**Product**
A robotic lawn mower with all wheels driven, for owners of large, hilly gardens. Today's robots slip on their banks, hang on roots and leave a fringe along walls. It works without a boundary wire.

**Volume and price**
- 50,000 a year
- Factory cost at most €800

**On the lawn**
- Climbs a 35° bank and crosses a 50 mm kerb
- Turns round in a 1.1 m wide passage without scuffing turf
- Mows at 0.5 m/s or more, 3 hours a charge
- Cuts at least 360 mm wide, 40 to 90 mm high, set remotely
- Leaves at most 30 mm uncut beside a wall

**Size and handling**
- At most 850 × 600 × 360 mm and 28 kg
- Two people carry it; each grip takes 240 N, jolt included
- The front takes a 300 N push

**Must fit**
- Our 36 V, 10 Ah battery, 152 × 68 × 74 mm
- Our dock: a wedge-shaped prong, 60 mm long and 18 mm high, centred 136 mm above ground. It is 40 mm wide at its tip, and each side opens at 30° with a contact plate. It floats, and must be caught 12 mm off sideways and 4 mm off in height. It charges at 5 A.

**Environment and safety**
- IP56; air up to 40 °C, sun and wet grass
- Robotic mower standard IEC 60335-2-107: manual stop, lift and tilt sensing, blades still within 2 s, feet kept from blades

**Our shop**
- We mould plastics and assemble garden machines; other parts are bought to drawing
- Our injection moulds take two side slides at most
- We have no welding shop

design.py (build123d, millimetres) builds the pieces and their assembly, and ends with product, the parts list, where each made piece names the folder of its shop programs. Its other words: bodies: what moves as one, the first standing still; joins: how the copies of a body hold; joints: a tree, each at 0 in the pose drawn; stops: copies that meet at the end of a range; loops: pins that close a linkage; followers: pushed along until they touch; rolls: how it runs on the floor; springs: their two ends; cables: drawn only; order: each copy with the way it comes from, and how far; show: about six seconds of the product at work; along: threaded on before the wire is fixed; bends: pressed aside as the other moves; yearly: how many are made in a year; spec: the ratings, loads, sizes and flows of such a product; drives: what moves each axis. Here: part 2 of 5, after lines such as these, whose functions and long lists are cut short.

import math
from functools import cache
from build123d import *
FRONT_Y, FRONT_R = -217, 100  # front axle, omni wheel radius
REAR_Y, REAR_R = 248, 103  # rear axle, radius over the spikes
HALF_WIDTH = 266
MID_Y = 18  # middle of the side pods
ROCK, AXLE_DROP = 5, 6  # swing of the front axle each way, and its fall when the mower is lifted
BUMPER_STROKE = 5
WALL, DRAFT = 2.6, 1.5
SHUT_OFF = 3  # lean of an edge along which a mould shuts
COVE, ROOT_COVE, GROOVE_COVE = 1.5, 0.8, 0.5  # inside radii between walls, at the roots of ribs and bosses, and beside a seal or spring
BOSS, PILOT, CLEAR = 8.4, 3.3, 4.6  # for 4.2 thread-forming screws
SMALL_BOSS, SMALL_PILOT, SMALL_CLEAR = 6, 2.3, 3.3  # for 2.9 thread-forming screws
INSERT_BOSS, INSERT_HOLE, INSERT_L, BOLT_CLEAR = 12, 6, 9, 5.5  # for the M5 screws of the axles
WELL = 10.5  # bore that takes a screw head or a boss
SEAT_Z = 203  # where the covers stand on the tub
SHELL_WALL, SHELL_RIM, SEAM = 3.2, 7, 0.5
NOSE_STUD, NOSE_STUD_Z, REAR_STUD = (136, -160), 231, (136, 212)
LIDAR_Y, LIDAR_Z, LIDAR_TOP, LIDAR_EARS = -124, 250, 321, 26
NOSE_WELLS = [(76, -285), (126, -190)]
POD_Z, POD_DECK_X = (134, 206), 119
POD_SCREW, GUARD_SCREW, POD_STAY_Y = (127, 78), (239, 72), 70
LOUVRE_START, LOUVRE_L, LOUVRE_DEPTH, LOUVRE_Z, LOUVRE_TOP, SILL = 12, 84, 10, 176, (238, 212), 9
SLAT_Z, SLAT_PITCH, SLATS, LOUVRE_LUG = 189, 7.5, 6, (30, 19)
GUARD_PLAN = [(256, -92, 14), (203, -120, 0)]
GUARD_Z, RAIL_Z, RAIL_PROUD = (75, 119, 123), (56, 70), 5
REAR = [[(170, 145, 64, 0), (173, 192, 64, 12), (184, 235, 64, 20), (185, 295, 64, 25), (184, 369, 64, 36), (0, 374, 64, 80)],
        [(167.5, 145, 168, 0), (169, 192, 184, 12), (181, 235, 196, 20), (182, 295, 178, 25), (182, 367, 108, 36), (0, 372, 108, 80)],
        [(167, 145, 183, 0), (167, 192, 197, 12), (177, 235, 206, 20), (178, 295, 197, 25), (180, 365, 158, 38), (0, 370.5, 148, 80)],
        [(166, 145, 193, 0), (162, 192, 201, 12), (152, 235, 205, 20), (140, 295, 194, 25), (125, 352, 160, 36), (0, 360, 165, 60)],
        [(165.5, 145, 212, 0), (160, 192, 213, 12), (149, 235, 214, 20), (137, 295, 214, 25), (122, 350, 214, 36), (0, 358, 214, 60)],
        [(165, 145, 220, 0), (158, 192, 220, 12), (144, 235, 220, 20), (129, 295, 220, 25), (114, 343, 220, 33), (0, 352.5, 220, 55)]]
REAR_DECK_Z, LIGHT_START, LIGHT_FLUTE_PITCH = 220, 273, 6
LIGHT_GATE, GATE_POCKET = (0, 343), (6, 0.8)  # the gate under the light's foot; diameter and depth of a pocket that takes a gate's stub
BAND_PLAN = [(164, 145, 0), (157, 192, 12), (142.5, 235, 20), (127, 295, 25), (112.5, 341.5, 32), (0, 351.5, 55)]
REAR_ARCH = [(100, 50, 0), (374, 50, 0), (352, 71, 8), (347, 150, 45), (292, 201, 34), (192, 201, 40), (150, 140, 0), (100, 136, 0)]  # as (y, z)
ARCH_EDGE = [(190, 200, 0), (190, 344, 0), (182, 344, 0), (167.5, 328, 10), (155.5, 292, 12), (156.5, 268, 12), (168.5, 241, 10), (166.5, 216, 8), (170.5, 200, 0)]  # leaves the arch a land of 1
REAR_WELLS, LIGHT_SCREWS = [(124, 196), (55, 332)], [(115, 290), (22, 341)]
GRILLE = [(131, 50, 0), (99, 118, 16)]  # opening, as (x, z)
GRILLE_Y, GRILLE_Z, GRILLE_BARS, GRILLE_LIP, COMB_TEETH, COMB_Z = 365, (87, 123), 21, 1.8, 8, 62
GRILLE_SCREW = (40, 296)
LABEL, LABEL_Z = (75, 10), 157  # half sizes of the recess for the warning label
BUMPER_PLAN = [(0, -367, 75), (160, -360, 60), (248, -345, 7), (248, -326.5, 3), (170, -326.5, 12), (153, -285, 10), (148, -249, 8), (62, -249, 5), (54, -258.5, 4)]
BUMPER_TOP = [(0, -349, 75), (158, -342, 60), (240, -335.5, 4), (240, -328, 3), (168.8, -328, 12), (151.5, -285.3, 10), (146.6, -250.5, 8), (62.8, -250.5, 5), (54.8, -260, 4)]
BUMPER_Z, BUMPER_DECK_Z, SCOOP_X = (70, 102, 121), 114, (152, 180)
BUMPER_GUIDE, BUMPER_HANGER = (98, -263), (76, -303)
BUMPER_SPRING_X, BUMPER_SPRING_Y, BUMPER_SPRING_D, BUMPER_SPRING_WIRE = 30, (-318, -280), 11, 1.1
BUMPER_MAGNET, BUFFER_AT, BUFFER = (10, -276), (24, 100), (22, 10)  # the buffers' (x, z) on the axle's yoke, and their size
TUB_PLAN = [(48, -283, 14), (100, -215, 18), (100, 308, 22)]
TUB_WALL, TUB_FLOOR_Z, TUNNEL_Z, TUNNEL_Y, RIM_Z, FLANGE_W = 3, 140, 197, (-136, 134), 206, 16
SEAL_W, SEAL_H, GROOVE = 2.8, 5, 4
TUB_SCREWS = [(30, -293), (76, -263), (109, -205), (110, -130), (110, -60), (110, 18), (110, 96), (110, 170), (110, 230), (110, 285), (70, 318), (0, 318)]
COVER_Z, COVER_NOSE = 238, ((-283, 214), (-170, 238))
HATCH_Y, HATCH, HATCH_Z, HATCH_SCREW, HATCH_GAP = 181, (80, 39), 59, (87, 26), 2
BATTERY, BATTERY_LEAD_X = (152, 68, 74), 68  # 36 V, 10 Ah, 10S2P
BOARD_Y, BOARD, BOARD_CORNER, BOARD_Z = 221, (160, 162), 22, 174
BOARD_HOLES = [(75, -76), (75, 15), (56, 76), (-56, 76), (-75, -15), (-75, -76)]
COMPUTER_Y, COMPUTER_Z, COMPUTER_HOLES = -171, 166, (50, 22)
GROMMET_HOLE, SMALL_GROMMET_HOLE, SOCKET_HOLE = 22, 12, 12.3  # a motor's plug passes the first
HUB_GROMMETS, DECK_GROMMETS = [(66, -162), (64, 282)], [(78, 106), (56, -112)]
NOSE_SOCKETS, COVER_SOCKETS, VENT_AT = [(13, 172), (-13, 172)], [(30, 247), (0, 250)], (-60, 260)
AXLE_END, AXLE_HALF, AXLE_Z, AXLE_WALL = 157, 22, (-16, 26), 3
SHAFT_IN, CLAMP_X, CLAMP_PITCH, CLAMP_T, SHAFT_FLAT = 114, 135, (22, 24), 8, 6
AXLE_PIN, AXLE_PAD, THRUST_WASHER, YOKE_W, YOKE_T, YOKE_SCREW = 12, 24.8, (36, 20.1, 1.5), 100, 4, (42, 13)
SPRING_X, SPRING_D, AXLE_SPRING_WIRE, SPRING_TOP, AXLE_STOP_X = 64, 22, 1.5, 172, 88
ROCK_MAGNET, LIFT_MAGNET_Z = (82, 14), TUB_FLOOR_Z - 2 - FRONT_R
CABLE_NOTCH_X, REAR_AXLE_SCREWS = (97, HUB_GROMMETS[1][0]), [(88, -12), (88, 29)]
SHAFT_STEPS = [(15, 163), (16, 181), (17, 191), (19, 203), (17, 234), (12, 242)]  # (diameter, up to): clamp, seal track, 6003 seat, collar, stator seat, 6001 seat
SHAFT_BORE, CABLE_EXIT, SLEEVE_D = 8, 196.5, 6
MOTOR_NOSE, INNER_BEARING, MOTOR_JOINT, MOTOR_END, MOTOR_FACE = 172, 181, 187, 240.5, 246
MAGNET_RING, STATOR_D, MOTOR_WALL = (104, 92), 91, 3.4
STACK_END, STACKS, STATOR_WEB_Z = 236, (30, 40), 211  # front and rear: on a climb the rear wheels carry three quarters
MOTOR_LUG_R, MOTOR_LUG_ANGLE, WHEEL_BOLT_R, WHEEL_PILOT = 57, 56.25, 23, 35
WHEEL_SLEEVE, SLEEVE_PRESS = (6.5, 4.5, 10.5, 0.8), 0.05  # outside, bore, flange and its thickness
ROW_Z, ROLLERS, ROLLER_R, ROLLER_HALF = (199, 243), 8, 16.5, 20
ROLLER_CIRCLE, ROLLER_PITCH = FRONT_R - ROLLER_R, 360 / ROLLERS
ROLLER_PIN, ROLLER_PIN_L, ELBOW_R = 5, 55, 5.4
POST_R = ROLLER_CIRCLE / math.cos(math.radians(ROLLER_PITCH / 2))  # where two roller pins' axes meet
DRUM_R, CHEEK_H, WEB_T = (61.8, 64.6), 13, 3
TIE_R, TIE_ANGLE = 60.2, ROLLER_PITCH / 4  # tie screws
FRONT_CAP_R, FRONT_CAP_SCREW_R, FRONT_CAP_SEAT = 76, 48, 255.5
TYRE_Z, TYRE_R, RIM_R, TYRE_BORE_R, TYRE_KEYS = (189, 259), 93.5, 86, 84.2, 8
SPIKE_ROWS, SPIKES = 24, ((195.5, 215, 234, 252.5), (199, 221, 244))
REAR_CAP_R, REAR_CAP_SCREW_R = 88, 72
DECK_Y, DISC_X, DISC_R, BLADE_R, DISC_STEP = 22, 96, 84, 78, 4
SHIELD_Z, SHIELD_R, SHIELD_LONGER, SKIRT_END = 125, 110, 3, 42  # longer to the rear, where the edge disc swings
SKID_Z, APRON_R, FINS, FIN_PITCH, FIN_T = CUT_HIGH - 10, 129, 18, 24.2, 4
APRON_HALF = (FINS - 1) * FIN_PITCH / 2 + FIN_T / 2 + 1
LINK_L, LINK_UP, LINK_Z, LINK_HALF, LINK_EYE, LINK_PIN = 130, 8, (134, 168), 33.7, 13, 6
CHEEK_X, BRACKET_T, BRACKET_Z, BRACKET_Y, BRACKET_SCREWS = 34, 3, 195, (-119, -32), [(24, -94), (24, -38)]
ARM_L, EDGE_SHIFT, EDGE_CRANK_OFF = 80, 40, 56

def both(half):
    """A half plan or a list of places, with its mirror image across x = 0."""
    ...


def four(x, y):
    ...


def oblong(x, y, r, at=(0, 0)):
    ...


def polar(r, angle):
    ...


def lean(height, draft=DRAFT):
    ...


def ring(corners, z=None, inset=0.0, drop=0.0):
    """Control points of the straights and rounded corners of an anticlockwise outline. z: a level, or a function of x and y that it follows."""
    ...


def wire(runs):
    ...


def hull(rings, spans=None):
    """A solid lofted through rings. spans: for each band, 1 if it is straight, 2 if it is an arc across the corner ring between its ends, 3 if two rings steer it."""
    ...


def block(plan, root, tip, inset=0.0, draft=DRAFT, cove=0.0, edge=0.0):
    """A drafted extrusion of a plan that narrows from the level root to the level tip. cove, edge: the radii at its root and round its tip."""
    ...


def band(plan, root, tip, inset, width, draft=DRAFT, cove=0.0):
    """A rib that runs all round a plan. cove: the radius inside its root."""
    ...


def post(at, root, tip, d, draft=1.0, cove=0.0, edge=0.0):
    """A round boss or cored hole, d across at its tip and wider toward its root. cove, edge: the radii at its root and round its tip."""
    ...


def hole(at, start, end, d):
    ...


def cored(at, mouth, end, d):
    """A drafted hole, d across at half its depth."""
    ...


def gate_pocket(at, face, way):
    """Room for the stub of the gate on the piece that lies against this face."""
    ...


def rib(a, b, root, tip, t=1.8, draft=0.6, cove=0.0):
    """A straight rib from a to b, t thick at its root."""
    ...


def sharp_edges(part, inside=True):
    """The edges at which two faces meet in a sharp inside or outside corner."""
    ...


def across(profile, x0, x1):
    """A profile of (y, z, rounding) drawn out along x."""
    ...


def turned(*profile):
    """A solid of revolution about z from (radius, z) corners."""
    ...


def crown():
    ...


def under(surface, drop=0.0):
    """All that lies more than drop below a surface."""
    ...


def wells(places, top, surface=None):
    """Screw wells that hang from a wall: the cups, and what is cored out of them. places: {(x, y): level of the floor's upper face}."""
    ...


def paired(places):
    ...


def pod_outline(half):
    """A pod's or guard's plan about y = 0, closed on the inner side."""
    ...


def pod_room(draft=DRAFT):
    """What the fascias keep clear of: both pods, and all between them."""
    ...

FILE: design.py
def make_louvre():
    inner, outer = LOUVRE_TOP
    face = lambda sill: [(0, LOUVRE_Z + sill, 0), (LOUVRE_L - sill, LOUVRE_Z + sill, 7), (LOUVRE_L - sill, outer + sill * (inner - outer) / (0.8 * LOUVRE_L), 0), (LOUVRE_L * 0.2, inner, 8), (0, inner, 0)]
    scoop = lambda sill: [(-5, LOUVRE_Z + sill, 0), (LOUVRE_L - sill, LOUVRE_Z + sill, 8), (LOUVRE_L - sill, 250, 0), (-5, 250, 0)]
    back, (lug, reach) = -LOUVRE_DEPTH, LOUVRE_LUG
    with BuildPart() as louvre:
        add(hull([ring(face(SILL - 1), back, 0.3), ring(face(0), -1.8), ring(face(0), 0, 0.05)]))
        add(hull([ring(scoop(SILL + 1), back + 2.2), ring(scoop(1.2), 0.1)]), mode=Mode.SUBTRACT)
        for y in (SLAT_Z + k * SLAT_PITCH for k in range(SLATS)):
            add(rib((0.5, y), (LOUVRE_L * min(0.87, 1 - 0.8 * (y + 2 - outer) / (inner - outer)), y), back + 2, -0.8, 3, 3))
        add(block(oblong(8, 1.4, 0, (lug, POD_Z[1] + 1.4)), back, -reach - 6, draft=0.5))
        add(Plane.XZ * block([(lug + x, z, r) for x, z, r in both([(CLEAR / 2 + 0.2, -reach - 8, 0), (CLEAR / 2, CLEAR / 2 - reach, 2)])], -POD_Z[1] - 4, 1 - POD_Z[1], draft=0), mode=Mode.SUBTRACT)
    return louvre.part


def make_mirrored_louvre():
    with BuildPart() as louvre:
        add(make_louvre().mirror(Plane.YZ))
    return louvre.part


def guard_room(inset):
    """The room for the deck inside a guard."""
    return block(pod_outline([GUARD_PLAN[0], (GUARD_PLAN[1][0] - 53, GUARD_PLAN[1][1] - 28, 0)]), 40, 150, inset, 0.6)


def guard_body(levels):
    (x0, y0, r), (x1, y1, _) = GUARD_PLAN
    plan = pod_outline([(x0, y0, r), (2 * x1 - x0, 2 * y1 - y0, 0)])
    return hull([ring(plan, z, inset) for z, inset in levels]) - block(oblong(40, 200, 0, (x1 - 40, 0)), 40, 150, -lean(GUARD_Z[0] - 40, SHUT_OFF), SHUT_OFF)


def make_side_guard():
    (foot, edge, neck), top = GUARD_Z, POD_Z[0]
    with BuildPart() as guard:
        add(guard_body([(foot, 0), (edge, 1), (neck, 5.1), (top, 6)]))
        add(hull([ring(pod_outline([GUARD_PLAN[0], (150, -148, 0)]), z, inset) for z, inset in ((foot - 1, WALL), (edge - 1.2, 1 + WALL), (neck - 1.2, 5.5 + WALL), (top - WALL, 6 + WALL))]), mode=Mode.SUBTRACT)
        add(guard_room(26), mode=Mode.SUBTRACT)
        knee = Plane.XZ * block([(254.4, foot + 10, 0), (253.4, edge - 1, 0), (248.9, neck, 0), (248.6, top - 1, 0), (231.5, top - 1, 0), (231.5, top - 5, 0)], -100, 100, draft=0)
        add([rib((225, y), (260, y), top, foot, 2.4, 0.5) & knee for y in (side * GUARD_SCREW[1] + dy for side, dy in ((1, -10), (1, 10), (-1, 10), (-1, -10)))])
        add([hole((GUARD_SCREW[0], y), top - 4, top, CLEAR) for y in (GUARD_SCREW[1], -GUARD_SCREW[1])], mode=Mode.SUBTRACT)
    return guard.part


def make_guard_rail():
    (foot, edge), top, seat = RAIL_Z, GUARD_Z[0], POD_Z[0] - WALL
    towers = [(GUARD_SCREW[0], y) for y in (GUARD_SCREW[1], -GUARD_SCREW[1])]
    with BuildPart() as rail:
        add(guard_body([(foot, -RAIL_PROUD), (edge, 0.5 - RAIL_PROUD), (top, -0.8)]))
        add(hull([ring(pod_outline([GUARD_PLAN[0], (150, -148, 0)]), z, inset) for z, inset in ((foot - 1, WALL - RAIL_PROUD), (edge - 1, WALL + 0.5 - RAIL_PROUD), (top - WALL, 0.6))]), mode=Mode.SUBTRACT)
        with BuildSketch(Plane.XY.offset(foot)):
            with Locations((DISC_X + EDGE_SHIFT, 0)):
                SlotCenterToCenter(4, 2 * APRON_R + 6, rotation=90)
                Rectangle(2 * (APRON_HALF - DISC_X - EDGE_SHIFT / 2 + 2), 300, mode=Mode.INTERSECT)
                SlotCenterToCenter(16, 2 * SHIELD_R + 6, rotation=90)
        extrude(amount=30, mode=Mode.SUBTRACT)  # the deck's shield sinks through it
        add([post(at, top - WALL, seat, 13, 0.6) for at in towers])
        add([post(at, top - WALL, seat - WALL, 8.8, 0.6).fuse(hole(at, top, seat, CLEAR)) for at in towers], mode=Mode.SUBTRACT)
    return rail.part


# ---- Tail ----
def rear_body(inset):
    return hull([ring(both(corners), None, inset, inset * (1 if k == len(REAR) - 1 else 0.75)) for k, corners in enumerate(REAR)], (1, 3, 1))


def tail_band(side):
    """The strip between the rear fascia's deck and the shell, ahead of (-1) or behind (1) the light's ends."""
    strip = band(both(BAND_PLAN), REAR_DECK_Z, 262, 0, 3, 0.8, COVE * (side < 0)) & under(crown(), SHELL_RIM + SEAM)
    return strip & block(oblong(200, 100, 0, (0, LIGHT_START + side * 100.2)), REAR_DECK_Z - 1, 270, draft=0.8)


def rear_blank():
    with BuildPart() as rear:
        add(rear_body(0))
        add(Plane.XZ * hull([ring(both(GRILLE), -y, inset) for y, inset in ((355, -38), (376, -2))]) & Pos(0, GRILLE_LIP, 0) * rear_body(0))  # flared lip round the grille
        add(rear_body(WALL), mode=Mode.SUBTRACT)
        add(pod_room(SHUT_OFF), mode=Mode.SUBTRACT)
        add(tail_band(-1) - pod_room(-0.8))
        add(across(REAR_ARCH, -200, 200), mode=Mode.SUBTRACT)
        land = block(ARCH_EDGE, 212, 140)
        add([land, land.mirror(Plane.YZ)], mode=Mode.SUBTRACT)
        add(Plane.XZ * block(both(GRILLE), -390, -340, draft=0), mode=Mode.SUBTRACT)
        add(block(both(TUB_PLAN), 240, 205, -5), mode=Mode.SUBTRACT)
        cups, rooms = wells(paired(dict.fromkeys(REAR_WELLS, SEAT_Z + WALL)), REAR_DECK_Z - 1)
        add(cups + [post(at, REAR_DECK_Z - 1, REAR_DECK_Z - 9, SMALL_BOSS) for at in both(LIGHT_SCREWS)])
        add(rooms + [cored(at, REAR_DECK_Z, REAR_DECK_Z - 9, SMALL_PILOT) for at in both(LIGHT_SCREWS)], mode=Mode.SUBTRACT)
        fillet(sharp_edges(rear.part).filter_by_position(Axis.Z, SEAT_Z + 6, REAR_DECK_Z - 1), COVE)
        fillet(sharp_edges(rear.part).filter_by_position(Axis.Z, SEAT_Z, SEAT_Z + 3), ROOT_COVE)
        add([hole(at, REAR_DECK_Z, REAR_DECK_Z - 4, CLEAR) for at in both([REAR_STUD])] + [gate_pocket(LIGHT_GATE, REAR_DECK_Z, -1)], mode=Mode.SUBTRACT)
    return rear.part


def label_recess():
    """Formed by a slide that leaves toward +y."""
    return Plane.XZ * block(oblong(*LABEL, 7, (0, LABEL_Z)), -420, -355, -lean(50))


def make_rear_fascia():
    with BuildPart() as rear:
        add(rear_blank())
        add(label_recess() - Pos(0, -0.9, 0) * rear_body(0), mode=Mode.SUBTRACT)
    return rear.part


def make_tail_light():
    outline = wire(ring(both(BAND_PLAN), REAR_DECK_Z, -0.6))
    middle = outline.param_at_point(outline.closest_points(Vertex(0, 400, REAR_DECK_Z))[0])
    flutes = [outline @ (middle + k * LIGHT_FLUTE_PITCH / outline.length) for k in range(-35, 36)]
    with BuildPart() as light:
        add(tail_band(1))
        add([post((p.X, p.Y), 262, REAR_DECK_Z - 1, 2.4, 1.5) for p in flutes if p.Y > LIGHT_START + 4], mode=Mode.SUBTRACT)
        add(band(both(BAND_PLAN), REAR_DECK_Z, REAR_DECK_Z + 2, 1.5, 14) & block(oblong(200, 100, 0, (0, LIGHT_START + 104)), REAR_DECK_Z - 1, 240))
        fillet(sharp_edges(light.part).filter_by_position(Axis.Z, REAR_DECK_Z, REAR_DECK_Z + 3), COVE)
        add([hole(at, REAR_DECK_Z, REAR_DECK_Z + 3, SMALL_CLEAR) for at in both(LIGHT_SCREWS)], mode=Mode.SUBTRACT)
        add([post(at, 240, REAR_DECK_Z - 1, WELL + 1) for at in both(REAR_WELLS[1:])], mode=Mode.SUBTRACT)
    return light.part


GRILLE_SHELF = [GRILLE_Z[1] - 1.6 + side * (1.6 - lean(GRILLE_Y - 4 - WALL - GRILLE_SCREW[1] - 3, 0.5)) for side in (-1, 1)]  # its faces at the screws


def grille_blank():
    """Drawn as seen from behind, z rearward. The comb under it keeps hands and feet from the discs."""
    low, top = GRILLE_Z
    face = GRILLE_Y - 4
    with BuildPart() as grille:
        add(block(oblong(102, (top - low) / 2 - 1, 0, (0, (top + low) / 2)), face - WALL, face - 1, draft=-DRAFT))  # the coves run out on it, short of the plate's edge
        add(block(oblong(100, 1.6, 0, (0, top - 1.6)), face - WALL, GRILLE_SCREW[1] - 7, draft=0.5))  # shelf
        with GridLocations(27, 0, COMB_TEETH, 1):
            add(hull([ring([(-w, y, 0), (w, y, 0), (w, top - 2, 0), (-w, top - 2, 0)], z) for w, y, z in ((1.4, COMB_Z, face - WALL), (1, COMB_Z + 2, 325))]))
        fillet([edge for edge in sharp_edges(grille.part) if edge.length > 3.5 and edge.center().Y < top - 2], ROOT_COVE)
        add(block(both([(120, low, 3), (104, top, 3)]), face - WALL, face))
        with GridLocations(9.6, 0, GRILLE_BARS, 1):
            add(rib((0, low + 1), (0, GRILLE[1][1] - 3), face, GRILLE_Y, 3.2, 3, ROOT_COVE))
    return grille.part


def make_rear_grille():
    with BuildPart() as grille:
        add(grille_blank())
        add([Plane.XZ * hole(at, -GRILLE_Z[1] - 1, 5 - GRILLE_Z[1], CLEAR) for at in both([GRILLE_SCREW])], mode=Mode.SUBTRACT)
    return grille.part


# ---- Bumper ----
def bumper_body(inset, coved=False):
    foot, crease, top = BUMPER_Z
    rings = [ring(both(BUMPER_PLAN), foot - inset, inset - lean(inset)), ring(both(BUMPER_PLAN), crease - inset / 2, inset + lean(crease - foot - inset / 2)), ring(both(BUMPER_TOP), top - inset, inset)]
    if coved:
        toward = lambda k, j: [[a + (b - a).normalized() * ROOT_COVE for a, b in zip(*runs)] for runs in zip(rings[k], rings[j])]
        rings = [rings[0], toward(1, 0), rings[1], toward(1, 2), toward(2, 1), rings[2], ring(both(BUMPER_TOP), top - inset, inset + GROOVE_COVE)]
    body = hull(rings, (1, 2, 1, 2) if coved else None)
    inner, outer = SCOOP_X
    scoop = hull([ring(both([(x, -380, 0), (x, -240, 0)]), z - inset, -inset / 3) for x, z in ((inner - 32, 103), (outer + 14, 110), (inner + 8, 121), (outer + 22, 122.5))], [3])
    floor = across([(-388, 95 - inset, 0), (-347, BUMPER_DECK_Z - inset, 6), (-230, BUMPER_DECK_Z - inset, 0), (-230, 130, 0), (-388, 130, 0)], -200, 200)
    return body - (scoop & floor)


BUMPER_SPRING_Z, PUSHER_L = BUMPER_DECK_Z - BUMPER_SPRING_D / 2, 8


def make_bumper():
    deck, (front, back) = BUMPER_DECK_Z, BUMPER_SPRING_Y
    room = bumper_body(WALL, coved=True)
    with BuildPart() as bumper:
        add(bumper_body(0))
        add(room, mode=Mode.SUBTRACT)
        fillet(sharp_edges(bumper.part).filter_by_position(Axis.Y, -326, -240), ROOT_COVE)
        for side in (1, -1):
            # The spring lies between the trough's end and its shoulders; a rib of the tub reaches it through the slot
            trough = lambda half, end: oblong(half, (end - front) / 2, 0, (side * BUMPER_SPRING_X, (front + end) / 2))
            add(block(trough(BUMPER_SPRING_D / 2 + 0.4, back + 0.5), deck - 1, deck - BUMPER_SPRING_D - 2.4, -2.4, 0.5))
            add(block(trough(2.3, back + PUSHER_L + 0.5), deck - 1, deck - BUMPER_SPRING_D - 2.4, -2.4, 0.5))
            add([block(trough(half, end), deck, deck - BUMPER_SPRING_D, -lean(BUMPER_SPRING_D, 0.5), 0.5) for half, end in ((BUMPER_SPRING_D / 2 + 0.4, back + 0.5), (2.3, back + PUSHER_L + 0.5))], mode=Mode.SUBTRACT)
        fillet(sharp_edges(bumper.part).filter_by_position(Axis.Y, front - 3, back + PUSHER_L + 4), GROOVE_COVE)
        for side in (1, -1):
            add([rib((side * x, -370), (side * x, -240), 125, 84, 2.2, 0.5) & bumper_body(WALL / 2) for x in (BUFFER_AT[0] - 5, 57, 114)])  # the first behind the buffer
            with BuildSketch(Plane.XY.offset(deck)):
                with Locations((side * BUMPER_GUIDE[0], BUMPER_GUIDE[1] - BUMPER_STROKE / 2)):
                    SlotCenterToCenter(BUMPER_STROKE - 0.4, BOSS + 0.5, rotation=90)
                with Locations((side * BUMPER_HANGER[0], BUMPER_HANGER[1] - BUMPER_STROKE / 2)):
                    SlotCenterToCenter(BUMPER_STROKE, BOSS + 2.6, rotation=90)
            extrude(amount=-WALL - 0.1, mode=Mode.SUBTRACT)
            add(hole((side * BUMPER_SPRING_X, front + 19), deck - 5, deck - 15, 4), mode=Mode.SUBTRACT)  # drain
            at = (side * BUMPER_MAGNET[0], BUMPER_MAGNET[1])
            add(post(at, deck, TUB_FLOOR_Z - 2, 11.5, cove=COVE))
            add([hole(at, TUB_FLOOR_Z - 2, TUB_FLOOR_Z - 5, 8.1), post(at, deck - WALL, TUB_FLOOR_Z - 7, 7, edge=ROOT_COVE)], mode=Mode.SUBTRACT)
        fillet([edge for edge in sharp_edges(bumper.part) if 130 < abs(edge.center().X) < SCOOP_X[0] and edge.center().Y < front], ROOT_COVE)  # under the scoop's front edge
    return bumper.part

# ---- Omni wheels, about z ----
def carrier(height):
    """Half a row: a ring that stands on z = 0, with eight posts that each hold the ends of two roller pins."""
    (inner, outer), corner = DRUM_R, POST_R
    arms = [Plane((*polar(ROLLER_CIRCLE, s * ROLLER_PITCH / 2), 0), x_dir=(0, 0, -1), z_dir=(*polar(1, s * (ROLLER_PITCH / 2 - 90)), 0)) for s in (1, -1)]
    with BuildPart() as elbow:
        for s, arm in zip((1, -1), arms):
            add((arm * hole((0, 0), ROLLER_HALF + 1, 45, 2 * ELBOW_R)).split(Plane.XZ, Keep.BOTTOM if s > 0 else Keep.TOP))
        split(bisect_by=Plane.XY)
        add(rib((outer - 2, 0), (corner, 0), 0, 13, 4.4, 1) & Plane.XZ * block([(50, -1, 0), (corner, -1, 0), (corner - 2, ELBOW_R - 1, 0), (outer - 2, 12.5, 0), (50, 12.5, 0)], -5, 5, draft=0))
        add([arm * hole((0, 0), ROLLER_HALF, ROLLER_PIN_L / 2 + 0.2, ROLLER_PIN) for arm in arms], mode=Mode.SUBTRACT)
    with BuildPart() as half:
        add(turned((inner, 0), (outer, 0), (outer - lean(height, 0.6), height), (inner + lean(height, 0.6), height)))
        with PolarLocations(0, ROLLERS):
            add(elbow.part)
    return half.part


def carrier_gate(hand, k=0):
    """In the joint face of a post: a drum's (1) and a cheek's (-1) lie a post apart."""
    return polar(POST_R, ROLLER_PITCH * (2 * k + (hand < 0)))


def tied_carrier(height, hand, bore=CLEAR):
    """With the bosses for the four tie screws, and a pocket for the other half's gate in each of its four positions."""
    ties = [polar(TIE_R, hand * TIE_ANGLE + 90 * k) for k in range(4)]
    with BuildPart() as half:
        add(carrier(height))
        add([post(at, 0, height, 8, 0.6) for at in ties])
        add([cored(at, 0, height, bore) for at in ties] + [gate_pocket(carrier_gate(-hand, k), 0, 1) for k in range(4)], mode=Mode.SUBTRACT)
    return half.part


def make_carrier_drum():
    return tied_carrier((ROW_Z[1] - ROW_Z[0]) / 2, 1)


def make_inner_cheek():
    return tied_carrier(CHEEK_H, -1)


def wheel_web_holes(z, turn=0):
    return [hole((0, 0), z, z + WEB_T, WHEEL_PILOT + 0.3), *[hole(polar(WHEEL_BOLT_R, turn + 90 * k), z, z + WEB_T, WHEEL_SLEEVE[0] - SLEEVE_PRESS) for k in range(4)]]


def front_cap_screws(turn=0):
    return [polar(FRONT_CAP_SCREW_R, turn + 45 + 120 * k) for k in range(3)]


def make_outer_cheek():
    web, turn = MOTOR_FACE - ROW_Z[1], -ROLLER_PITCH / 2
    with BuildPart() as cheek:
        add(tied_carrier(CHEEK_H, -1, PILOT))
        with BuildSketch(Plane.XY.offset(web)):
            Circle(DRUM_R[0] + 1)
            with PolarLocations(TIE_R, 4, -TIE_ANGLE):
                Circle(3, mode=Mode.SUBTRACT)
        extrude(amount=WEB_T)
        add([post(at, web + WEB_T, FRONT_CAP_SEAT - ROW_Z[1], SMALL_BOSS) for at in front_cap_screws(turn)])
        fillet([edge for edge in sharp_edges(cheek.part) if math.hypot(*tuple(edge.center())[:2]) < DRUM_R[0] + 1.5 and edge.center().Z > 1], COVE)
        add(wheel_web_holes(web, turn) + [cored(at, FRONT_CAP_SEAT - ROW_Z[1], web, SMALL_PILOT) for at in front_cap_screws(turn)], mode=Mode.SUBTRACT)
    return cheek.part


def make_roller_core():
    """A ribbed sleeve that keys the tread."""
    hub, end = 5, ROLLER_HALF + 0.6
    ribs = [corner for z in (-15, -7.5, 0, 7.5, 15) for corner in ((hub, z - 1.9), (9.5, z - 1.5), (9.5, z + 1.5), (hub, z + 1.9))]
    with BuildPart() as core:
        with BuildSketch(Plane.XZ):
            Polygon((ROLLER_PIN / 2 + 0.12, -end), (hub, -end), *ribs, (hub, end), (ROLLER_PIN / 2 + 0.12, end), align=None)
        revolve(axis=Axis.Z)
    return core.part


def roller_barrel():
    radius = lambda z: math.sqrt(FRONT_R ** 2 - z ** 2) - ROLLER_CIRCLE
    grooves, shoulder = (-15.5, -9.3, -3.1, 3.1, 9.3, 15.5), ROLLER_HALF - 2
    with BuildPart() as barrel:
        with BuildSketch(Plane.XZ):
            with BuildLine():
                ThreePointArc((radius(shoulder), -shoulder), (ROLLER_R, 0), (radius(shoulder), shoulder))
                Polyline((radius(shoulder), shoulder), (12.3, ROLLER_HALF), (0, ROLLER_HALF + 0.3), (0, -ROLLER_HALF - 0.3), (12.3, -ROLLER_HALF), (radius(shoulder), -shoulder))
            make_face()
            with Locations(*[Location((radius(z), z, 0), 90) for z in grooves]):
                Trapezoid(1.8, 1.8, 75, mode=Mode.SUBTRACT)
        revolve(axis=Axis.Z)
        for k, (a, b) in enumerate(zip(grooves, grooves[1:])):  # staggered sipes
            with PolarLocations(0, 2, 90 * (k % 2)):
                add(Plane.YZ * block(oblong(1.1, 3.1, 0, (0, (a + b) / 2)), 18, radius((a + b) / 2) - 0.6, draft=8), mode=Mode.SUBTRACT)
    return barrel.part


def make_roller_tread():
    with BuildPart() as tread:
        add(roller_barrel())
        add([make_roller_core(), hole((0, 0), -30, 30, 8)], mode=Mode.SUBTRACT)
    return tread.part


def star(hub, reach, short, base, inset):
    """Three long and three short points round a hub, on the face z = base."""
    kite = lambda a, b, w, z: ring([(a, -0.3 * w, 0), (a + (b - a) * 0.3, -w, 0), (b, -0.8, 0), (b, 0.8, 0), (a + (b - a) * 0.3, w, 0), (a, 0.3 * w, 0)], z - inset)
    points = [Rot(0, 0, 120 * k + 90) * hull([kite(hub * 0.25, reach, hub * 0.32, base - 0.5), kite(hub * 0.45, reach * 0.8, 1.6, HALF_WIDTH)]) for k in range(3)]
    points += [Rot(0, 0, 120 * k + 30) * hull([kite(hub * 0.8, short, hub * 0.2, base - 0.5), kite(hub * 0.85, short - 4, 1.2, base + 2.6)]) for k in range(3)]
    return [post((0, 0), base - 0.5 - inset, base + 2 - inset, 2 * hub - 2, 30), *points]


def make_front_wheel_cap():
    face, t = 261, 2.2
    with BuildPart() as cap:
        with BuildSketch(Plane.XZ):
            Polygon((0, face), (52, face), (54, face - 2), (58, face - 2), (71, HALF_WIDTH), (FRONT_CAP_R - 0.05, HALF_WIDTH), (FRONT_CAP_R, HALF_WIDTH - t),
                    (71.6, HALF_WIDTH - t), (58.6, face - 2 - t), (53, face - 2 - t), (51, face - t), (0, face - t), align=None)
        revolve(axis=Axis.Z)
        add(star(22, 47, 36, face, 0))
        add(star(22, 47, 36, face, t), mode=Mode.SUBTRACT)
        add([post(at, face - 1, FRONT_CAP_SEAT, 9.6) for at in front_cap_screws()])
        add([post(at, face + 2, FRONT_CAP_SEAT + 2, 6.2).fuse(hole(at, FRONT_CAP_SEAT, face, SMALL_CLEAR)) for at in front_cap_screws()], mode=Mode.SUBTRACT)
    return cap.part


# ---- Rear wheels, about z ----
def rim_barrel(r=RIM_R, grow=0.0):
    """The seat of the tyre, with the ribs that drive it."""
    low, high = TYRE_Z
    keys = [rib(polar(r - 2, a), polar(RIM_R + 2.5 + grow, a), low - grow, high + grow, 4 + 2 * grow, 0.6) for a in (360 / TYRE_KEYS * (k + 0.5) + 7.5 for k in range(TYRE_KEYS))]
    return post((0, 0), low - grow, high + grow, 2 * r, 0.6).fuse(*keys)


def rear_cap_screws():
    return [polar(REAR_CAP_SCREW_R, 30 + 120 * k) for k in range(3)]


def make_rear_rim():
    low, high = TYRE_Z
    with BuildPart() as rim:
        add(rim_barrel())
        add(post((0, 0), low - 2.5, low, 2 * RIM_R + 9))  # flange
        add([post((0, 0), low - 2.5, MOTOR_FACE, 2 * RIM_R - 5.4, 0.6), post((0, 0), high, MOTOR_FACE + WEB_T, 2 * RIM_R - 5.4)], mode=Mode.SUBTRACT)
        add(turned((DRUM_R[0], MOTOR_FACE), (DRUM_R[0] + 0.45, 200), (DRUM_R[1] - 0.45, 200), (DRUM_R[1], MOTOR_FACE)))
        add([rib(polar(DRUM_R[0] + 1.4, a), polar(RIM_R - 1, a), MOTOR_FACE, 202, 2.4, 0.5) for a in range(15, 360, 30)])
        fillet(sharp_edges(rim.part), COVE)
        add(wheel_web_holes(MOTOR_FACE) + [hole(at, MOTOR_FACE, MOTOR_FACE + WEB_T, SMALL_CLEAR) for at in rear_cap_screws()], mode=Mode.SUBTRACT)
    return rim.part


def make_tyre():
    """Its bore is drawn free, 2 % under the rim that it is stretched over."""
    low, high = TYRE_Z
    spike = Plane.YZ * hull([ring(oblong(6.8, 6, 0), TYRE_R - 2), ring(oblong(2, 3, 0), REAR_R)])
    with BuildPart() as tyre:
        with BuildSketch(Plane.XZ):
            Polygon((0, low), (TYRE_R - 0.5, low), (TYRE_R, low + 2), (TYRE_R, high - 2), (TYRE_R - 0.5, high), (0, high), align=None)
        revolve(axis=Axis.Z)
        add([Rot(0, 0, 360 / SPIKE_ROWS * row) * Pos(0, 0, z) * spike for row in range(SPIKE_ROWS) for z in SPIKES[row % 2]])
        add(rim_barrel(TYRE_BORE_R, 0.02), mode=Mode.SUBTRACT)
    return tyre.part


def make_rear_wheel_cap():
    face, t, seat = 261.2, 2.2, TYRE_Z[1]
    with BuildPart() as cap:
        with BuildSketch(Plane.XZ):
            Polygon((0, face), (80, face), (83, face + 1.6), (REAR_CAP_R - 0.1, face + 1.6), (REAR_CAP_R, seat), (0, seat), align=None)
        revolve(axis=Axis.Z)
        add(star(31, 77, 56, face, 0))
        add(star(31, 77, 56, face, t), mode=Mode.SUBTRACT)
        add([post(at, seat, MOTOR_FACE + WEB_T, SMALL_BOSS) for at in rear_cap_screws()])
        add([cored(at, MOTOR_FACE + WEB_T, seat, SMALL_PILOT) for at in rear_cap_screws()], mode=Mode.SUBTRACT)
    return cap.part


# ---- Tub, inner cover and battery hatch ----
FLOOR_TOP = TUB_FLOOR_Z + TUB_WALL
FLANGE_Z = (RIM_Z - GROOVE - TUB_WALL, RIM_Z - GROOVE)


def around(y, half):
    return [(x, y + dy) for x, dy in four(*half)]


def tunnel(grow):
    """The arch that the deck rises into."""
    (front, rear), rise = TUNNEL_Y, lean(TUNNEL_Z - 130)
    return across([(front - grow, 130, 0), (rear + grow, 130, 0), (rear + grow - rise, TUNNEL_Z + grow, 5 + grow), (front - grow + rise, TUNNEL_Z + grow, 5 + grow)], -120, 120)


def tub_ears():
    return both([*NOSE_WELLS, *REAR_WELLS, *[(POD_SCREW[0], MID_Y + y) for y in (POD_SCREW[1], -POD_SCREW[1])]])


def board_screws():
    return [(x, BOARD_Y + y) for x, y in BOARD_HOLES]


def floor_grommets():
    """For the hub motors, the disc motors and the gearmotors."""
    return [(at, FLOOR_TOP) for at in both(HUB_GROMMETS)] + [(at, TUNNEL_Z + TUB_WALL) for one in DECK_GROMMETS for at in both([one])]


def tub_underside_bosses():
    """Place, level of the face, and the wall that each blind boss passes through."""
    floor = [(around(HATCH_Y, HATCH_SCREW), TUB_FLOOR_Z - HATCH_GAP), (both([GRILLE_SCREW]), GRILLE_SHELF[1])]
    return [(at, z, TUB_FLOOR_Z) for places, z in floor for at in places] + [(at, BRACKET_Z, TUNNEL_Z) for at in both(BRACKET_SCREWS)]


def axle_inserts():
    """Place and level of the face: the yoke lies on the floor itself, the rear axle on bosses."""
    return [(at, TUB_FLOOR_Z) for at in around(FRONT_Y, YOKE_SCREW)] + [((x, REAR_Y + y), REAR_R + AXLE_Z[1]) for x, y in both(REAR_AXLE_SCREWS)]


def tub_braces():
    """Ribs outside the walls, which carry the ears and the posts of the bumper."""
    low, foot, (gx, gy), (hx, hy) = FLANGE_Z[0], TUB_FLOOR_Z + 2, BUMPER_GUIDE, BUMPER_HANGER
    behind_guide = across([(gy, BUMPER_DECK_Z + 1, 0), (gy + 7, BUMPER_DECK_Z + 1, 0), (gy + 20, foot, 0), (gy + 60, foot, 0), (gy + 60, low, 0), (gy, low, 0)], -120, 120)
    behind_hanger = across([(hy, BUMPER_DECK_Z + 0.2, 0), (hy + 22, BUMPER_DECK_Z + 0.2, 0), (gy - 8, foot, 0), (gy + 60, foot, 0), (gy + 60, low, 0), (hy, low, 0)], -120, 120)
    braces = [rib((x, y), (x, 300) if y > 320 else (math.copysign(92 if y > 0 else 70, x), y), low, 188, 2.4) for x, y in tub_ears() if y > gy]
    elbow = [(-1.6, hy), (1.6, hy), (1.6, gy + 8.8), (-8.6, gy + 16.6), (-10.5, gy + 14), (-1.6, gy + 7.2)]  # it turns to meet the wall squarely
    for side in (1, -1):
        braces += [rib((side * gx, gy), (side * 55, gy), low, foot, 3, 0.5), rib((side * gx, gy), (side * (gx - 12), gy + 42), low, 110, 3.2, 0.5) & behind_guide,
                   block([(side * (hx + x), y, 0) for x, y in elbow][::side], low, 110, draft=0.5) & behind_hanger]
    return braces


def tub_ribs():
    """They lead the axles' torque and the deck's weight into the walls, and keep the floor flat over the hatch's gasket."""
    (yx, yy), ((ax, y0), (_, y1)), roof, wall = YOKE_SCREW, REAR_AXLE_SCREWS, TUNNEL_Z + TUB_WALL, TUB_PLAN[1][0] - 2.5
    front = [((-yx, y), (yx, y)) for y in (FRONT_Y - yy, FRONT_Y + yy)] + [((x, TUB_PLAN[0][1] + 3.6), (x, TUNNEL_Y[0] - 1.3)) for x in (yx, -yx)]
    rear = [((x, TUNNEL_Y[1] + 1.3), (x, TUB_PLAN[2][1] - 2.5)) for x in (25, -25)] + [((-wall, HATCH_Y + HATCH[1] + 1), (wall, HATCH_Y + HATCH[1] + 1))]
    rear += [((x * 0.92, REAR_Y + y), (math.copysign(wall, x), REAR_Y + y)) for x, y in both(REAR_AXLE_SCREWS)]
    saddles = [((x, REAR_Y + y0), (x, REAR_Y + y1)) for x in (ax, -ax)] + [((x, REAR_Y + y), (math.copysign(wall - 1, x), REAR_Y + y)) for x, y in both(REAR_AXLE_SCREWS)]
    rows = [*[y for _, y in BRACKET_SCREWS], MID_Y, 65]
    under_cover = Plane.XZ * block(both([(wall + 2, roof, 0), (wall + 2, RIM_Z - 1, 0), (93, RIM_Z - 1, 2), (91, RIM_Z + 4, 0)]), -100, 100, draft=0)
    return [*[rib(a, b, FLOOR_TOP, COMPUTER_Z - 4, 2.4, 0.5) for a, b in front + rear], *[rib(a, b, TUB_FLOOR_Z, REAR_R + AXLE_Z[1], 3) for a, b in saddles],
            *[rib((-wall - 1, y), (wall + 1, y), roof, RIM_Z + 5, 2.4) & under_cover for y in rows]]


def spring_pusher():
    """The side view of the rib behind a bumper spring. Its lower corner leads the spring in."""
    y, tip, deck = BUMPER_SPRING_Y[1], BUMPER_SPRING_Z - 5.2, BUMPER_DECK_Z + 1
    return across([(y - 0.3, TUB_FLOOR_Z, 0), (y, tip + 1.2, 0), (y + 1.2, tip, 0), (y + PUSHER_L - 0.2, tip, 0), (y + PUSHER_L, deck, 0), (y + 16, TUB_FLOOR_Z, 0)], -50, 50)


def tub_screws():
    """The bosses on the flange, and the levels of their faces."""
    return {**dict.fromkeys(both(TUB_SCREWS), RIM_Z), **dict.fromkeys(tub_ears(), SEAT_Z)}


def tub_standoffs():
    return {**dict.fromkeys(board_screws(), BOARD_Z), **dict.fromkeys(around(COMPUTER_Y, COMPUTER_HOLES), COMPUTER_Z)}


def tub_body():
    """Walls, ribs and bosses, before they are cored."""
    plan, (low, high) = both(TUB_PLAN), FLANGE_Z
    inward = lambda x, y: (x, 312) if y > 320 else (x * 0.8, y * 0.9) if y < -250 else (math.copysign(104, x), y)
    guides, hangers, bosses = both([BUMPER_GUIDE]), both([BUMPER_HANGER]), tub_underside_bosses()
    with BuildPart() as room:
        add(block(plan, RIM_Z + 4, FLOOR_TOP, TUB_WALL - lean(11)) - tunnel(TUB_WALL))
        fillet(sharp_edges(room.part, inside=False).filter_by_position(Axis.Z, FLOOR_TOP - 1, RIM_Z - 3), COVE)
    with BuildPart() as tub:
        add([block(plan, low, TUB_FLOOR_Z, cove=COVE) - tunnel(0), block(plan, low, high, -FLANGE_W), block(plan, high, RIM_Z, -GROOVE - 2.2)])
        add([rib(inward(*at), at, low, high, 17) for at in tub_ears() + guides] + [block(oblong(9, 9, 4, at), low, high, draft=0.6) for at in tub_ears()] + [post(at, low, high, 22) for at in guides])
        add([rib((x * 0.7, y), (x, y), low, high, 20) for x, y in guides] + [block(oblong(7, 12, 6, (x, y + 5)), low, high, draft=0.6) for x, y in hangers] + tub_braces())
        add([room.part, band(plan, RIM_Z, high, -GROOVE, GROOVE)], mode=Mode.SUBTRACT)
        add([post(at, high, z, BOSS) for at, z in tub_screws().items()] + [post(at, low, 188, BOSS) for at in tub_screws()])
        add(tub_ribs() + [post(at, wall, z, BOSS) for at, z, wall in bosses] + [post(at, wall + TUB_WALL, z + 17, BOSS) for at, z, wall in bosses if z + 17 > wall + TUB_WALL + 1])
        add([post(at, TUB_FLOOR_Z, z, INSERT_BOSS) if z < TUB_FLOOR_Z else post(at, FLOOR_TOP, z + INSERT_L + 5, INSERT_BOSS) for at, z in axle_inserts()])
        add([post(at, low, BUMPER_DECK_Z + 0.2, 11.2, 0.5) for at in hangers])  # they carry the bumper's front, and leave it free to swing
        for side, at in zip((1, -1), guides):
            add([post(at, low, BUMPER_DECK_Z + 13, 15.6, 1), post(at, BUMPER_DECK_Z + 13, BUMPER_DECK_Z + 0.2, 11.2)])  # bumper guide
            add(rib((side * BUMPER_SPRING_X, BUMPER_SPRING_Y[1] - 5), (side * BUMPER_SPRING_X, BUMPER_SPRING_Y[1] + 20), TUB_FLOOR_Z, BUMPER_SPRING_Z - 6, 4, 0.5) & spring_pusher())
            add(post((side * SPRING_X, FRONT_Y), FLOOR_TOP, SPRING_TOP + TUB_WALL, SPRING_D + 6.4, 3))  # spring tower
            add(rib((side * AXLE_STOP_X, FRONT_Y - 8), (side * AXLE_STOP_X, FRONT_Y + 7), TUB_FLOOR_Z, FRONT_R + AXLE_Z[1] / math.cos(math.radians(ROCK)) + lean(AXLE_STOP_X + 1.2, ROCK), 2.4))
        add([post(at, FLOOR_TOP, z, SMALL_BOSS) for at, z in tub_standoffs().items()])
    return tub.part


def tub_cores():
    high = FLANGE_Z[1]
    return [*[cored(at, z, 188, PILOT) for at, z in tub_screws().items()], *[cored(at, z, z - 10, SMALL_PILOT) for at, z in tub_standoffs().items()],
            *[cored(at, z, z + 14.5, PILOT) for at, z, _ in tub_underside_bosses()], *[cored(at, z, z + INSERT_L + 2, INSERT_HOLE) for at, z in axle_inserts()],
            *[post(at, high, BUMPER_DECK_Z + 20, 6.4, 0.5, edge=ROOT_COVE).fuse(cored(at, 110, 129, PILOT)) for at in both([BUMPER_HANGER])],
            *[post(at, high, BUMPER_DECK_Z + 16, 10.2, 1, edge=COVE).fuse(cored(at, 110, 131, PILOT)) for at in both([BUMPER_GUIDE])],
            *[post(at, TUB_FLOOR_Z, SPRING_TOP, SPRING_D + 0.8, 3, edge=ROOT_COVE) for at in both([(SPRING_X, FRONT_Y)])],
            *[hole(at, z, z - TUB_WALL, GROMMET_HOLE) for at, z in floor_grommets()],
            block(oblong(7, 11, 3, (BATTERY_LEAD_X, HATCH_Y)), FLOOR_TOP, TUB_FLOOR_Z)]  # the battery's plug draws out through it, inside the hatch's gasket


def tub_blank():
    high = FLANGE_Z[1]
    with BuildPart() as tub:
        add(tub_body())
        fillet([edge for edge in sharp_edges(tub.part) if edge.center().Z < TUNNEL_Z + TUB_WALL + 0.1 or high + 0.1 < edge.center().Z < RIM_Z], ROOT_COVE)
        fillet(sharp_edges(tub.part).filter_by_position(Axis.Z, high - 0.1, high + 0.1), GROOVE_COVE)
        add([post(at, BUMPER_DECK_Z + 0.2, BUMPER_DECK_Z - WALL - 0.2, BOSS) for at in both([BUMPER_GUIDE, BUMPER_HANGER])])  # they run in the bumper's slots
        add(tub_cores(), mode=Mode.SUBTRACT)
    return tub.part


def nose_socket_place(x, z):
    return Pos(x, TUB_PLAN[0][1] + lean(FLANGE_Z[0] - z), z) * Rot(90 + DRAFT, 0, 0)


def make_tub():
    with BuildPart() as tub:
        add(tub_blank())
        add([Plane.XZ * hole(at, -TUB_PLAN[0][1] + 1, -TUB_PLAN[0][1] - 6, SOCKET_HOLE) for at in NOSE_SOCKETS], mode=Mode.SUBTRACT)
    return tub.part


def make_tub_seal():
    """Drawn free; the cover squeezes it by a fifth."""
    with BuildPart() as seal:
        add(band(both(TUB_PLAN), FLANGE_Z[1], FLANGE_Z[1] + SEAL_H, -(GROOVE + SEAL_W) / 2, SEAL_W, 3))
    return seal.part


def make_tub_cover():
    plan, ((y0, z0), (y1, z1)) = both(TUB_PLAN), COVER_NOSE
    roof = lambda drop: across([(y0 - 5, 190, 0), (330, 190, 0), (330, z1 - drop, 0), (y1, z1 - drop, 10), (y0 - 5, z0 - drop, 0)], -120, 120)
    with BuildPart() as cover:
        add([block(plan, RIM_Z, RIM_Z + TUB_WALL, -FLANGE_W), block(plan, RIM_Z + TUB_WALL, COVER_Z + 2, 0, 3) & roof(0)])
        add(block(plan, RIM_Z, COVER_Z, TUB_WALL - 0.3, 3) & roof(TUB_WALL), mode=Mode.SUBTRACT)
        fillet(sharp_edges(cover.part), COVE)
        add([rib((-97.2, y), (97.2, y), COVER_Z - TUB_WALL, COVER_Z - 9, 2) for y in (-70, 0, 70, 180, 280)])
        add([post(at, COVER_Z, LIDAR_Z, SMALL_BOSS, cove=ROOT_COVE) for at in around(LIDAR_Y, (LIDAR_EARS, LIDAR_EARS))])
        add([cored(at, LIDAR_Z, COVER_Z, SMALL_PILOT) for at in around(LIDAR_Y, (LIDAR_EARS, LIDAR_EARS))], mode=Mode.SUBTRACT)
        add([hole(at, RIM_Z, RIM_Z + TUB_WALL, CLEAR) for at in both(TUB_SCREWS)] + [hole(at, COVER_Z, COVER_Z - TUB_WALL, SOCKET_HOLE) for at in (*COVER_SOCKETS, VENT_AT)], mode=Mode.SUBTRACT)
        add(hole((0, LIDAR_Y), COVER_Z, COVER_Z - TUB_WALL, GROMMET_HOLE), mode=Mode.SUBTRACT)
    return cover.part


HATCH_TOP, BATTERY_TOP = TUB_FLOOR_Z - HATCH_GAP, HATCH_Z + WALL + BATTERY[2]


def make_battery_hatch():
    with BuildPart() as hatch:
        add([block(oblong(HATCH[0] + 14, HATCH[1] + 5, 8), HATCH_TOP, HATCH_TOP - 3), block(oblong(*HATCH, 6), HATCH_TOP - 3, HATCH_Z, -0.9, 1, COVE, WALL + WALL / 2)])
        add(block(oblong(*HATCH, 6), HATCH_TOP, HATCH_Z + WALL, WALL - 0.9, 1, edge=WALL / 2), mode=Mode.SUBTRACT)
        add([rib((side * x, side * (BATTERY[1] / 2 + 0.2)), (side * x, side * (HATCH[1] - 1.5)), HATCH_Z + WALL, 110, 2) for x in (-50, 50) for side in (1, -1)])
        add([rib((side * (BATTERY[0] / 2 + 0.2), side * y), (side * (HATCH[0] - 1.5), side * y), HATCH_Z + WALL, 110, 2) for y in (-20, 20) for side in (1, -1)])
        add([hole(at, HATCH_TOP, HATCH_TOP - 3, CLEAR) for at in four(*HATCH_SCREW)], mode=Mode.SUBTRACT)
    return hatch.part


GASKET_OUT, GASKET_IN, GASKET_T = (2 * HATCH[0] + 5, 2 * HATCH[1] + 9, 7), (2 * HATCH[0] - 4, 2 * HATCH[1] - 4, 4), 3
PAD = (110, 16, 5, 6)  # length, width, corner, thickness


def make_hatch_gasket():
    with BuildPart() as gasket:
        with BuildSketch():
            RectangleRounded(*GASKET_OUT)
            RectangleRounded(*GASKET_IN, mode=Mode.SUBTRACT)
        extrude(amount=GASKET_T)
    return gasket.part


def make_battery_pad():
    with BuildPart() as pad:
        with BuildSketch():
            RectangleRounded(*PAD[:3])
        extrude(amount=PAD[3])
    return pad.part


def board_outline():
    """The rear hub motors' cables rise past its cut corners."""
    x, y = BOARD[0] / 2, BOARD[1] / 2
    return both([(x, -y), (x, y - BOARD_CORNER), (x - BOARD_CORNER, y)])


def make_drive_board():
    with BuildPart() as board:
        with BuildSketch():
            Polygon(*board_outline(), align=None)
            with Locations(*BOARD_HOLES):
                Circle(1.6, mode=Mode.SUBTRACT)
        extrude(amount=1.6)
    return board.part


# ---- Axles: die-cast channels, with a seat for a motor shaft at each end ----
CLAMP_TOP, CLAMP_FACE = 8, 0.4 - SHAFT_FLAT  # the clamp bears on the shaft before it meets the face


def clamp_holes():
    return [(side * CLAMP_X + x, y) for side in (1, -1) for x, y in four(CLAMP_PITCH[0] / 2, CLAMP_PITCH[1] / 2)]


def axle_beam(cable_x):
    (low, top), seat, inner = AXLE_Z, SHAFT_STEPS[0][0] / 2 + 0.02, AXLE_HALF - AXLE_WALL
    arch = lambda r, x0, x1: across(both([(r + lean(17, SHUT_OFF), -17, 0), (r, 0, 0)]), x0, x1).fuse(Plane.YZ * hole((0, 0), x0, x1, 2 * r))
    with BuildPart() as beam:
        add(block(oblong(AXLE_END, AXLE_HALF, 3), low, top, draft=1))
        add([block(oblong(SHAFT_IN - 2, inner, 2), low, top - AXLE_WALL, draft=1.5), block(oblong(AXLE_END + 5, inner, 0), low, CLAMP_FACE, 0.05, SHUT_OFF), arch(seat, -AXLE_END - 1, AXLE_END + 1)], mode=Mode.SUBTRACT)
        add([rib((x, -inner), (x, inner), top - AXLE_WALL, 11, 2.6, 2) for x in (-104, -20, 20, 104)])
        for side in (1, -1):
            pocket = block(oblong(18.8, inner + 0.1, 3, (side * CLAMP_X, 0)), top, AXLE_WALL + CLAMP_FACE, draft=1)
            add(pocket.cut(arch(seat + AXLE_WALL, -AXLE_END, AXLE_END), *[post(at, CLAMP_FACE, CLAMP_TOP, 9, 2) for at in clamp_holes()]), mode=Mode.SUBTRACT)
            add(Plane.XZ * block([(side * x, z, 0) for x, z in ((AXLE_END - 11, top + 1), (AXLE_END - 8, top - 7), (AXLE_END + 1, top - 7), (AXLE_END + 1, top + 1))][::side], -30, 30, draft=0), mode=Mode.SUBTRACT)  # stepped end
            add(Plane.XZ * block([(side * cable_x + x, z, r) for x, z, r in both([(6, low - 1, 0), (4.5, 6, 4)])], 1 - inner, -AXLE_HALF - 1, draft=0), mode=Mode.SUBTRACT)  # the motor's cable is laid in from below
        add([post(at, CLAMP_FACE, CLAMP_TOP, 3, 1.5) for at in clamp_holes()], mode=Mode.SUBTRACT)
    return beam.part


def front_axle_casting():
    low, top = AXLE_Z
    with BuildPart() as axle:
        add(axle_beam(CABLE_NOTCH_X[0]))
        add([block(oblong(19, 2.2, 2, (0, side * (AXLE_PAD - 2.2))), low, 19, -0.1, 0.6) for side in (1, -1)])  # pads for the bushes and thrust washers
        for at in both([(SPRING_X, 0)]):
            add(post(at, top, top + 6, SPRING_D - 7, 5))
            add(post(at, top - AXLE_WALL, top + 3, SPRING_D - 13, 5), mode=Mode.SUBTRACT)
        for at, z in ((ROCK_MAGNET, top + 3), ((0, 0), LIFT_MAGNET_Z)):
            add(post(at, top, z, 11.5, 3))
            add(post(at, z, z - 3, 8.05, 2), mode=Mode.SUBTRACT)
        add(post((0, 0), top - AXLE_WALL, LIFT_MAGNET_Z - 6, 6, 3), mode=Mode.SUBTRACT)
    return axle.part


def make_front_axle():
    with BuildPart() as axle:
        add(front_axle_casting())
        add([Plane.XZ * hole((0, 0), -30, 30, AXLE_PIN + 2)] + [hole(at, -SHAFT_FLAT, CLAMP_TOP, 5) for at in clamp_holes()], mode=Mode.SUBTRACT)
    return axle.part


def rear_axle_casting():
    with BuildPart() as axle:
        add(axle_beam(CABLE_NOTCH_X[1]))
        cups = both(REAR_AXLE_SCREWS[1:])  # behind the beam, to widen its foot
        add([post(at, *AXLE_Z, 18) for at in cups] + [rib((x, AXLE_HALF - 2), (x, y), *AXLE_Z, 18.6, 1) for x, y in cups])
        add([post(at, AXLE_Z[0], AXLE_Z[1] - AXLE_WALL, 11.5, 1.5) for at in cups] + [post(at, AXLE_Z[1], AXLE_Z[1] - AXLE_WALL, BOLT_CLEAR, 3) for at in both(REAR_AXLE_SCREWS)], mode=Mode.SUBTRACT)
    return axle.part


def make_rear_axle():
    with BuildPart() as axle:
        add(rear_axle_casting())
        add([hole(at, -SHAFT_FLAT, CLAMP_TOP, 5) for at in clamp_holes()], mode=Mode.SUBTRACT)
    return axle.part


def rounded_polygon(corners):
    with BuildSketch() as outline:
        Polygon(*[c[:2] for c in corners], align=None)
        for x, y, r in corners:
            if r:
                fillet(outline.vertices().sort_by_distance((x, y, 0))[0], r)
    return outline.sketch


def plate(corners, holes, windows, t):
    """A flat stamping: corners (x, y, radius), holes (x, y, diameter), windows as lists of corners."""
    with BuildPart() as flat:
        with BuildSketch():
            add(rounded_polygon(corners))
            for window in windows:
                add(rounded_polygon(window), mode=Mode.SUBTRACT)
            for x, y, d in holes:
                with Locations((x, y)):
                    Circle(d / 2, mode=Mode.SUBTRACT)
        extrude(amount=t)
    return flat.part


def channel(half, t, leg, leg_holes, leg_windows, web_holes):
    """A U along x with its web's outer face on z = 0 and its legs, half from the middle, toward -z. leg: corners (x, z, radius) from one end of the bend to the other."""
    (x0, _, _), (x1, _, _) = leg[0], leg[-1]
    with BuildPart() as bent:
        with BuildSketch(Plane.YZ.offset(x0)) as section:
            Rectangle(2 * (half + t), 4 * t, align=(Align.CENTER, Align.MAX))
            fillet(section.vertices().group_by(Axis.Y)[-1], 2 * t)
            with Locations((0, -4 * t)):
                RectangleRounded(2 * half, 6 * t, t, mode=Mode.SUBTRACT)
        extrude(amount=x1 - x0)
        side = plate([(x0, -2 * t, 0), *leg, (x1, -2 * t, 0)], leg_holes, leg_windows, t)
        add([Plane.XZ.offset(y) * side for y in (half, -half - t)])
        add([hole((x, y), 0, -t, d) for x, y, d in web_holes], mode=Mode.SUBTRACT)
    return bent.part


CLAMP_L = 34
# On the lawn the upper ends of the yoke's slots rest on the axle's pin. When the mower is lifted the axle falls to their lower ends.
YOKE_HALF, YOKE_DROP = AXLE_PAD + THRUST_WASHER[2] + 0.25, FRONT_R - TUB_FLOOR_Z
YOKE_SLOT = oblong(AXLE_PIN / 2 + 0.05, (AXLE_PIN + AXLE_DROP) / 2, 1.5, (0, YOKE_DROP - AXLE_DROP / 2))
YOKE = (YOKE_HALF, YOKE_T, [(-YOKE_W / 2, -20, 8), (-36, YOKE_DROP - 19, 8), (36, YOKE_DROP - 19, 8), (YOKE_W / 2, -20, 8)], [], [YOKE_SLOT], [(0, 0, 22), *[(*at, BOLT_CLEAR) for at in four(*YOKE_SCREW)]])


def make_shaft_clamp():
    """Its upper face bears on the motor shaft's flat."""
    with BuildPart() as cap:
        add(block(oblong(CLAMP_L / 2, AXLE_HALF - AXLE_WALL - 0.8, 3), CLAMP_T, 0))
        add([post(at, 0, CLAMP_T, 5.4, 1.5) for at in four(CLAMP_PITCH[0] / 2, CLAMP_PITCH[1] / 2)], mode=Mode.SUBTRACT)
    return cap.part


def make_axle_yoke():
    return channel(*YOKE)


# Headed pins: diameter, length to the groove, groove (DIN 6799) and its width, head and its height.
AXLE_PIN_SIZES = (AXLE_PIN - 0.05, 2 * (YOKE_HALF + YOKE_T) + 0.3, 10, 1.25, 20, 4)
LINK_PIN_SIZES = (LINK_PIN - 0.05, 2 * (CHEEK_X + BRACKET_T) + 0.8, 5, 0.75, 10, 2)
PIN_TAIL, AXLE_PIN_NECK = 3, (15, YOKE_T)  # across its corners, and its length

def headed_pin(d, grip, groove, width, head, height):
    end = -grip - width - PIN_TAIL
    with BuildPart() as pin:
        with BuildSketch(Plane.XZ):
            Polygon((0, end), (d / 2 - 0.6, end), (d / 2, end + 0.6), (d / 2, -grip - width), (groove / 2, -grip - width), (groove / 2, -grip), (d / 2, -grip), (d / 2, 0),
                    (head / 2, 0), (head / 2, height - 0.5), (head / 2 - 0.5, height), (0, height), align=None)
        revolve(axis=Axis.Z)
    return pin.part


def make_axle_pin():
    """Its square neck slides in the yoke's slot, so that the bushes turn and the pin does not."""
    corners, length = AXLE_PIN_NECK
    with BuildPart() as pin:
        add(headed_pin(*AXLE_PIN_SIZES))
        with BuildSketch():
            Circle(corners / 2)
            Rectangle(AXLE_PIN, AXLE_PIN, mode=Mode.INTERSECT)
        extrude(amount=-length)
    return pin.part


def make_link_pin():
    return headed_pin(*LINK_PIN_SIZES)


# ---- Hub motor, about z ----
SHAFT_LEAD, STATOR_FLAT, SHAFT_BORE_END = 0.8, 7.5, CABLE_EXIT + 3.5
COLLAR_END, (STATOR_SEAT, STATOR_SEAT_END) = SHAFT_STEPS[3][1], SHAFT_STEPS[4]
OUTER_BEARING = STATOR_SEAT_END + 0.2  # off its shoulder, so that closing the motor does not force the bearings
SEAL_Z, SPIGOT, RING_END, MAIN_BEARING_END = INNER_BEARING - 7, 5, STACK_END + 1, SHAFT_STEPS[2][1]
O_RING_Z, O_RING_GROOVE = MOTOR_JOINT + 2.4, (101.6, 2)


def shaft_outline():
    """(radius, z) from the clamped end to the outer bearing. The seal's lip clears the clamp's flat and rides up a cone; the bearing clears the seal's track."""
    (clamp, z0), (track, z1), (seat, z2), (collar, z3), (stator, z4), (journal, z5) = [(d / 2, z) for d, z in SHAFT_STEPS]
    return [(clamp - 1, SHAFT_IN), (clamp, SHAFT_IN + 2.5), (clamp, z0), (track, z0 + 3), (track, z1 - 1), (seat, z1), (seat, z2), (collar, z2), (collar, z3),
            (stator, z3), (stator, z4 - SHAFT_LEAD), (stator - SHAFT_LEAD, z4), (journal, z4), (journal, z5 - SHAFT_LEAD), (journal - SHAFT_LEAD, z5)]


def make_motor_shaft():
    cone = SHAFT_BORE / 2 / math.tan(math.radians(70))
    with BuildPart() as shaft:
        with BuildSketch(Plane.XZ):
            Polygon((SHAFT_BORE / 2, SHAFT_IN), *shaft_outline(), (0, SHAFT_STEPS[-1][1]), (0, SHAFT_BORE_END + cone), (SHAFT_BORE / 2, SHAFT_BORE_END), align=None)
        revolve(axis=Axis.Z)
        with Locations((0, -SHAFT_FLAT, CLAMP_X)):  # flat under the clamp
            Box(20, 5, CLAMP_L + 0.2, align=(Align.CENTER, Align.MAX, Align.CENTER), mode=Mode.SUBTRACT)
        with Locations((0, -STATOR_FLAT, COLLAR_END + 1)):  # flat that keys the stator
            Box(20, 5, 32, align=(Align.CENTER, Align.MAX, Align.MIN), mode=Mode.SUBTRACT)
        add(Plane.XZ * hole((0, CABLE_EXIT), 0, 12, SLEEVE_D), mode=Mode.SUBTRACT)
    return shaft.part


def motor_lugs():
    return [polar(MOTOR_LUG_R, MOTOR_LUG_ANGLE + 90 * k) for k in range(4)]


def wheel_bolts():
    return [polar(WHEEL_BOLT_R, 90 * k) for k in range(4)]


MOTOR_R, TAP_DEPTH, TAP_DRILL_DEPTH, BEARING_BOSS = MAGNET_RING[0] / 2 + MOTOR_WALL, 8.5, 10.5, 233
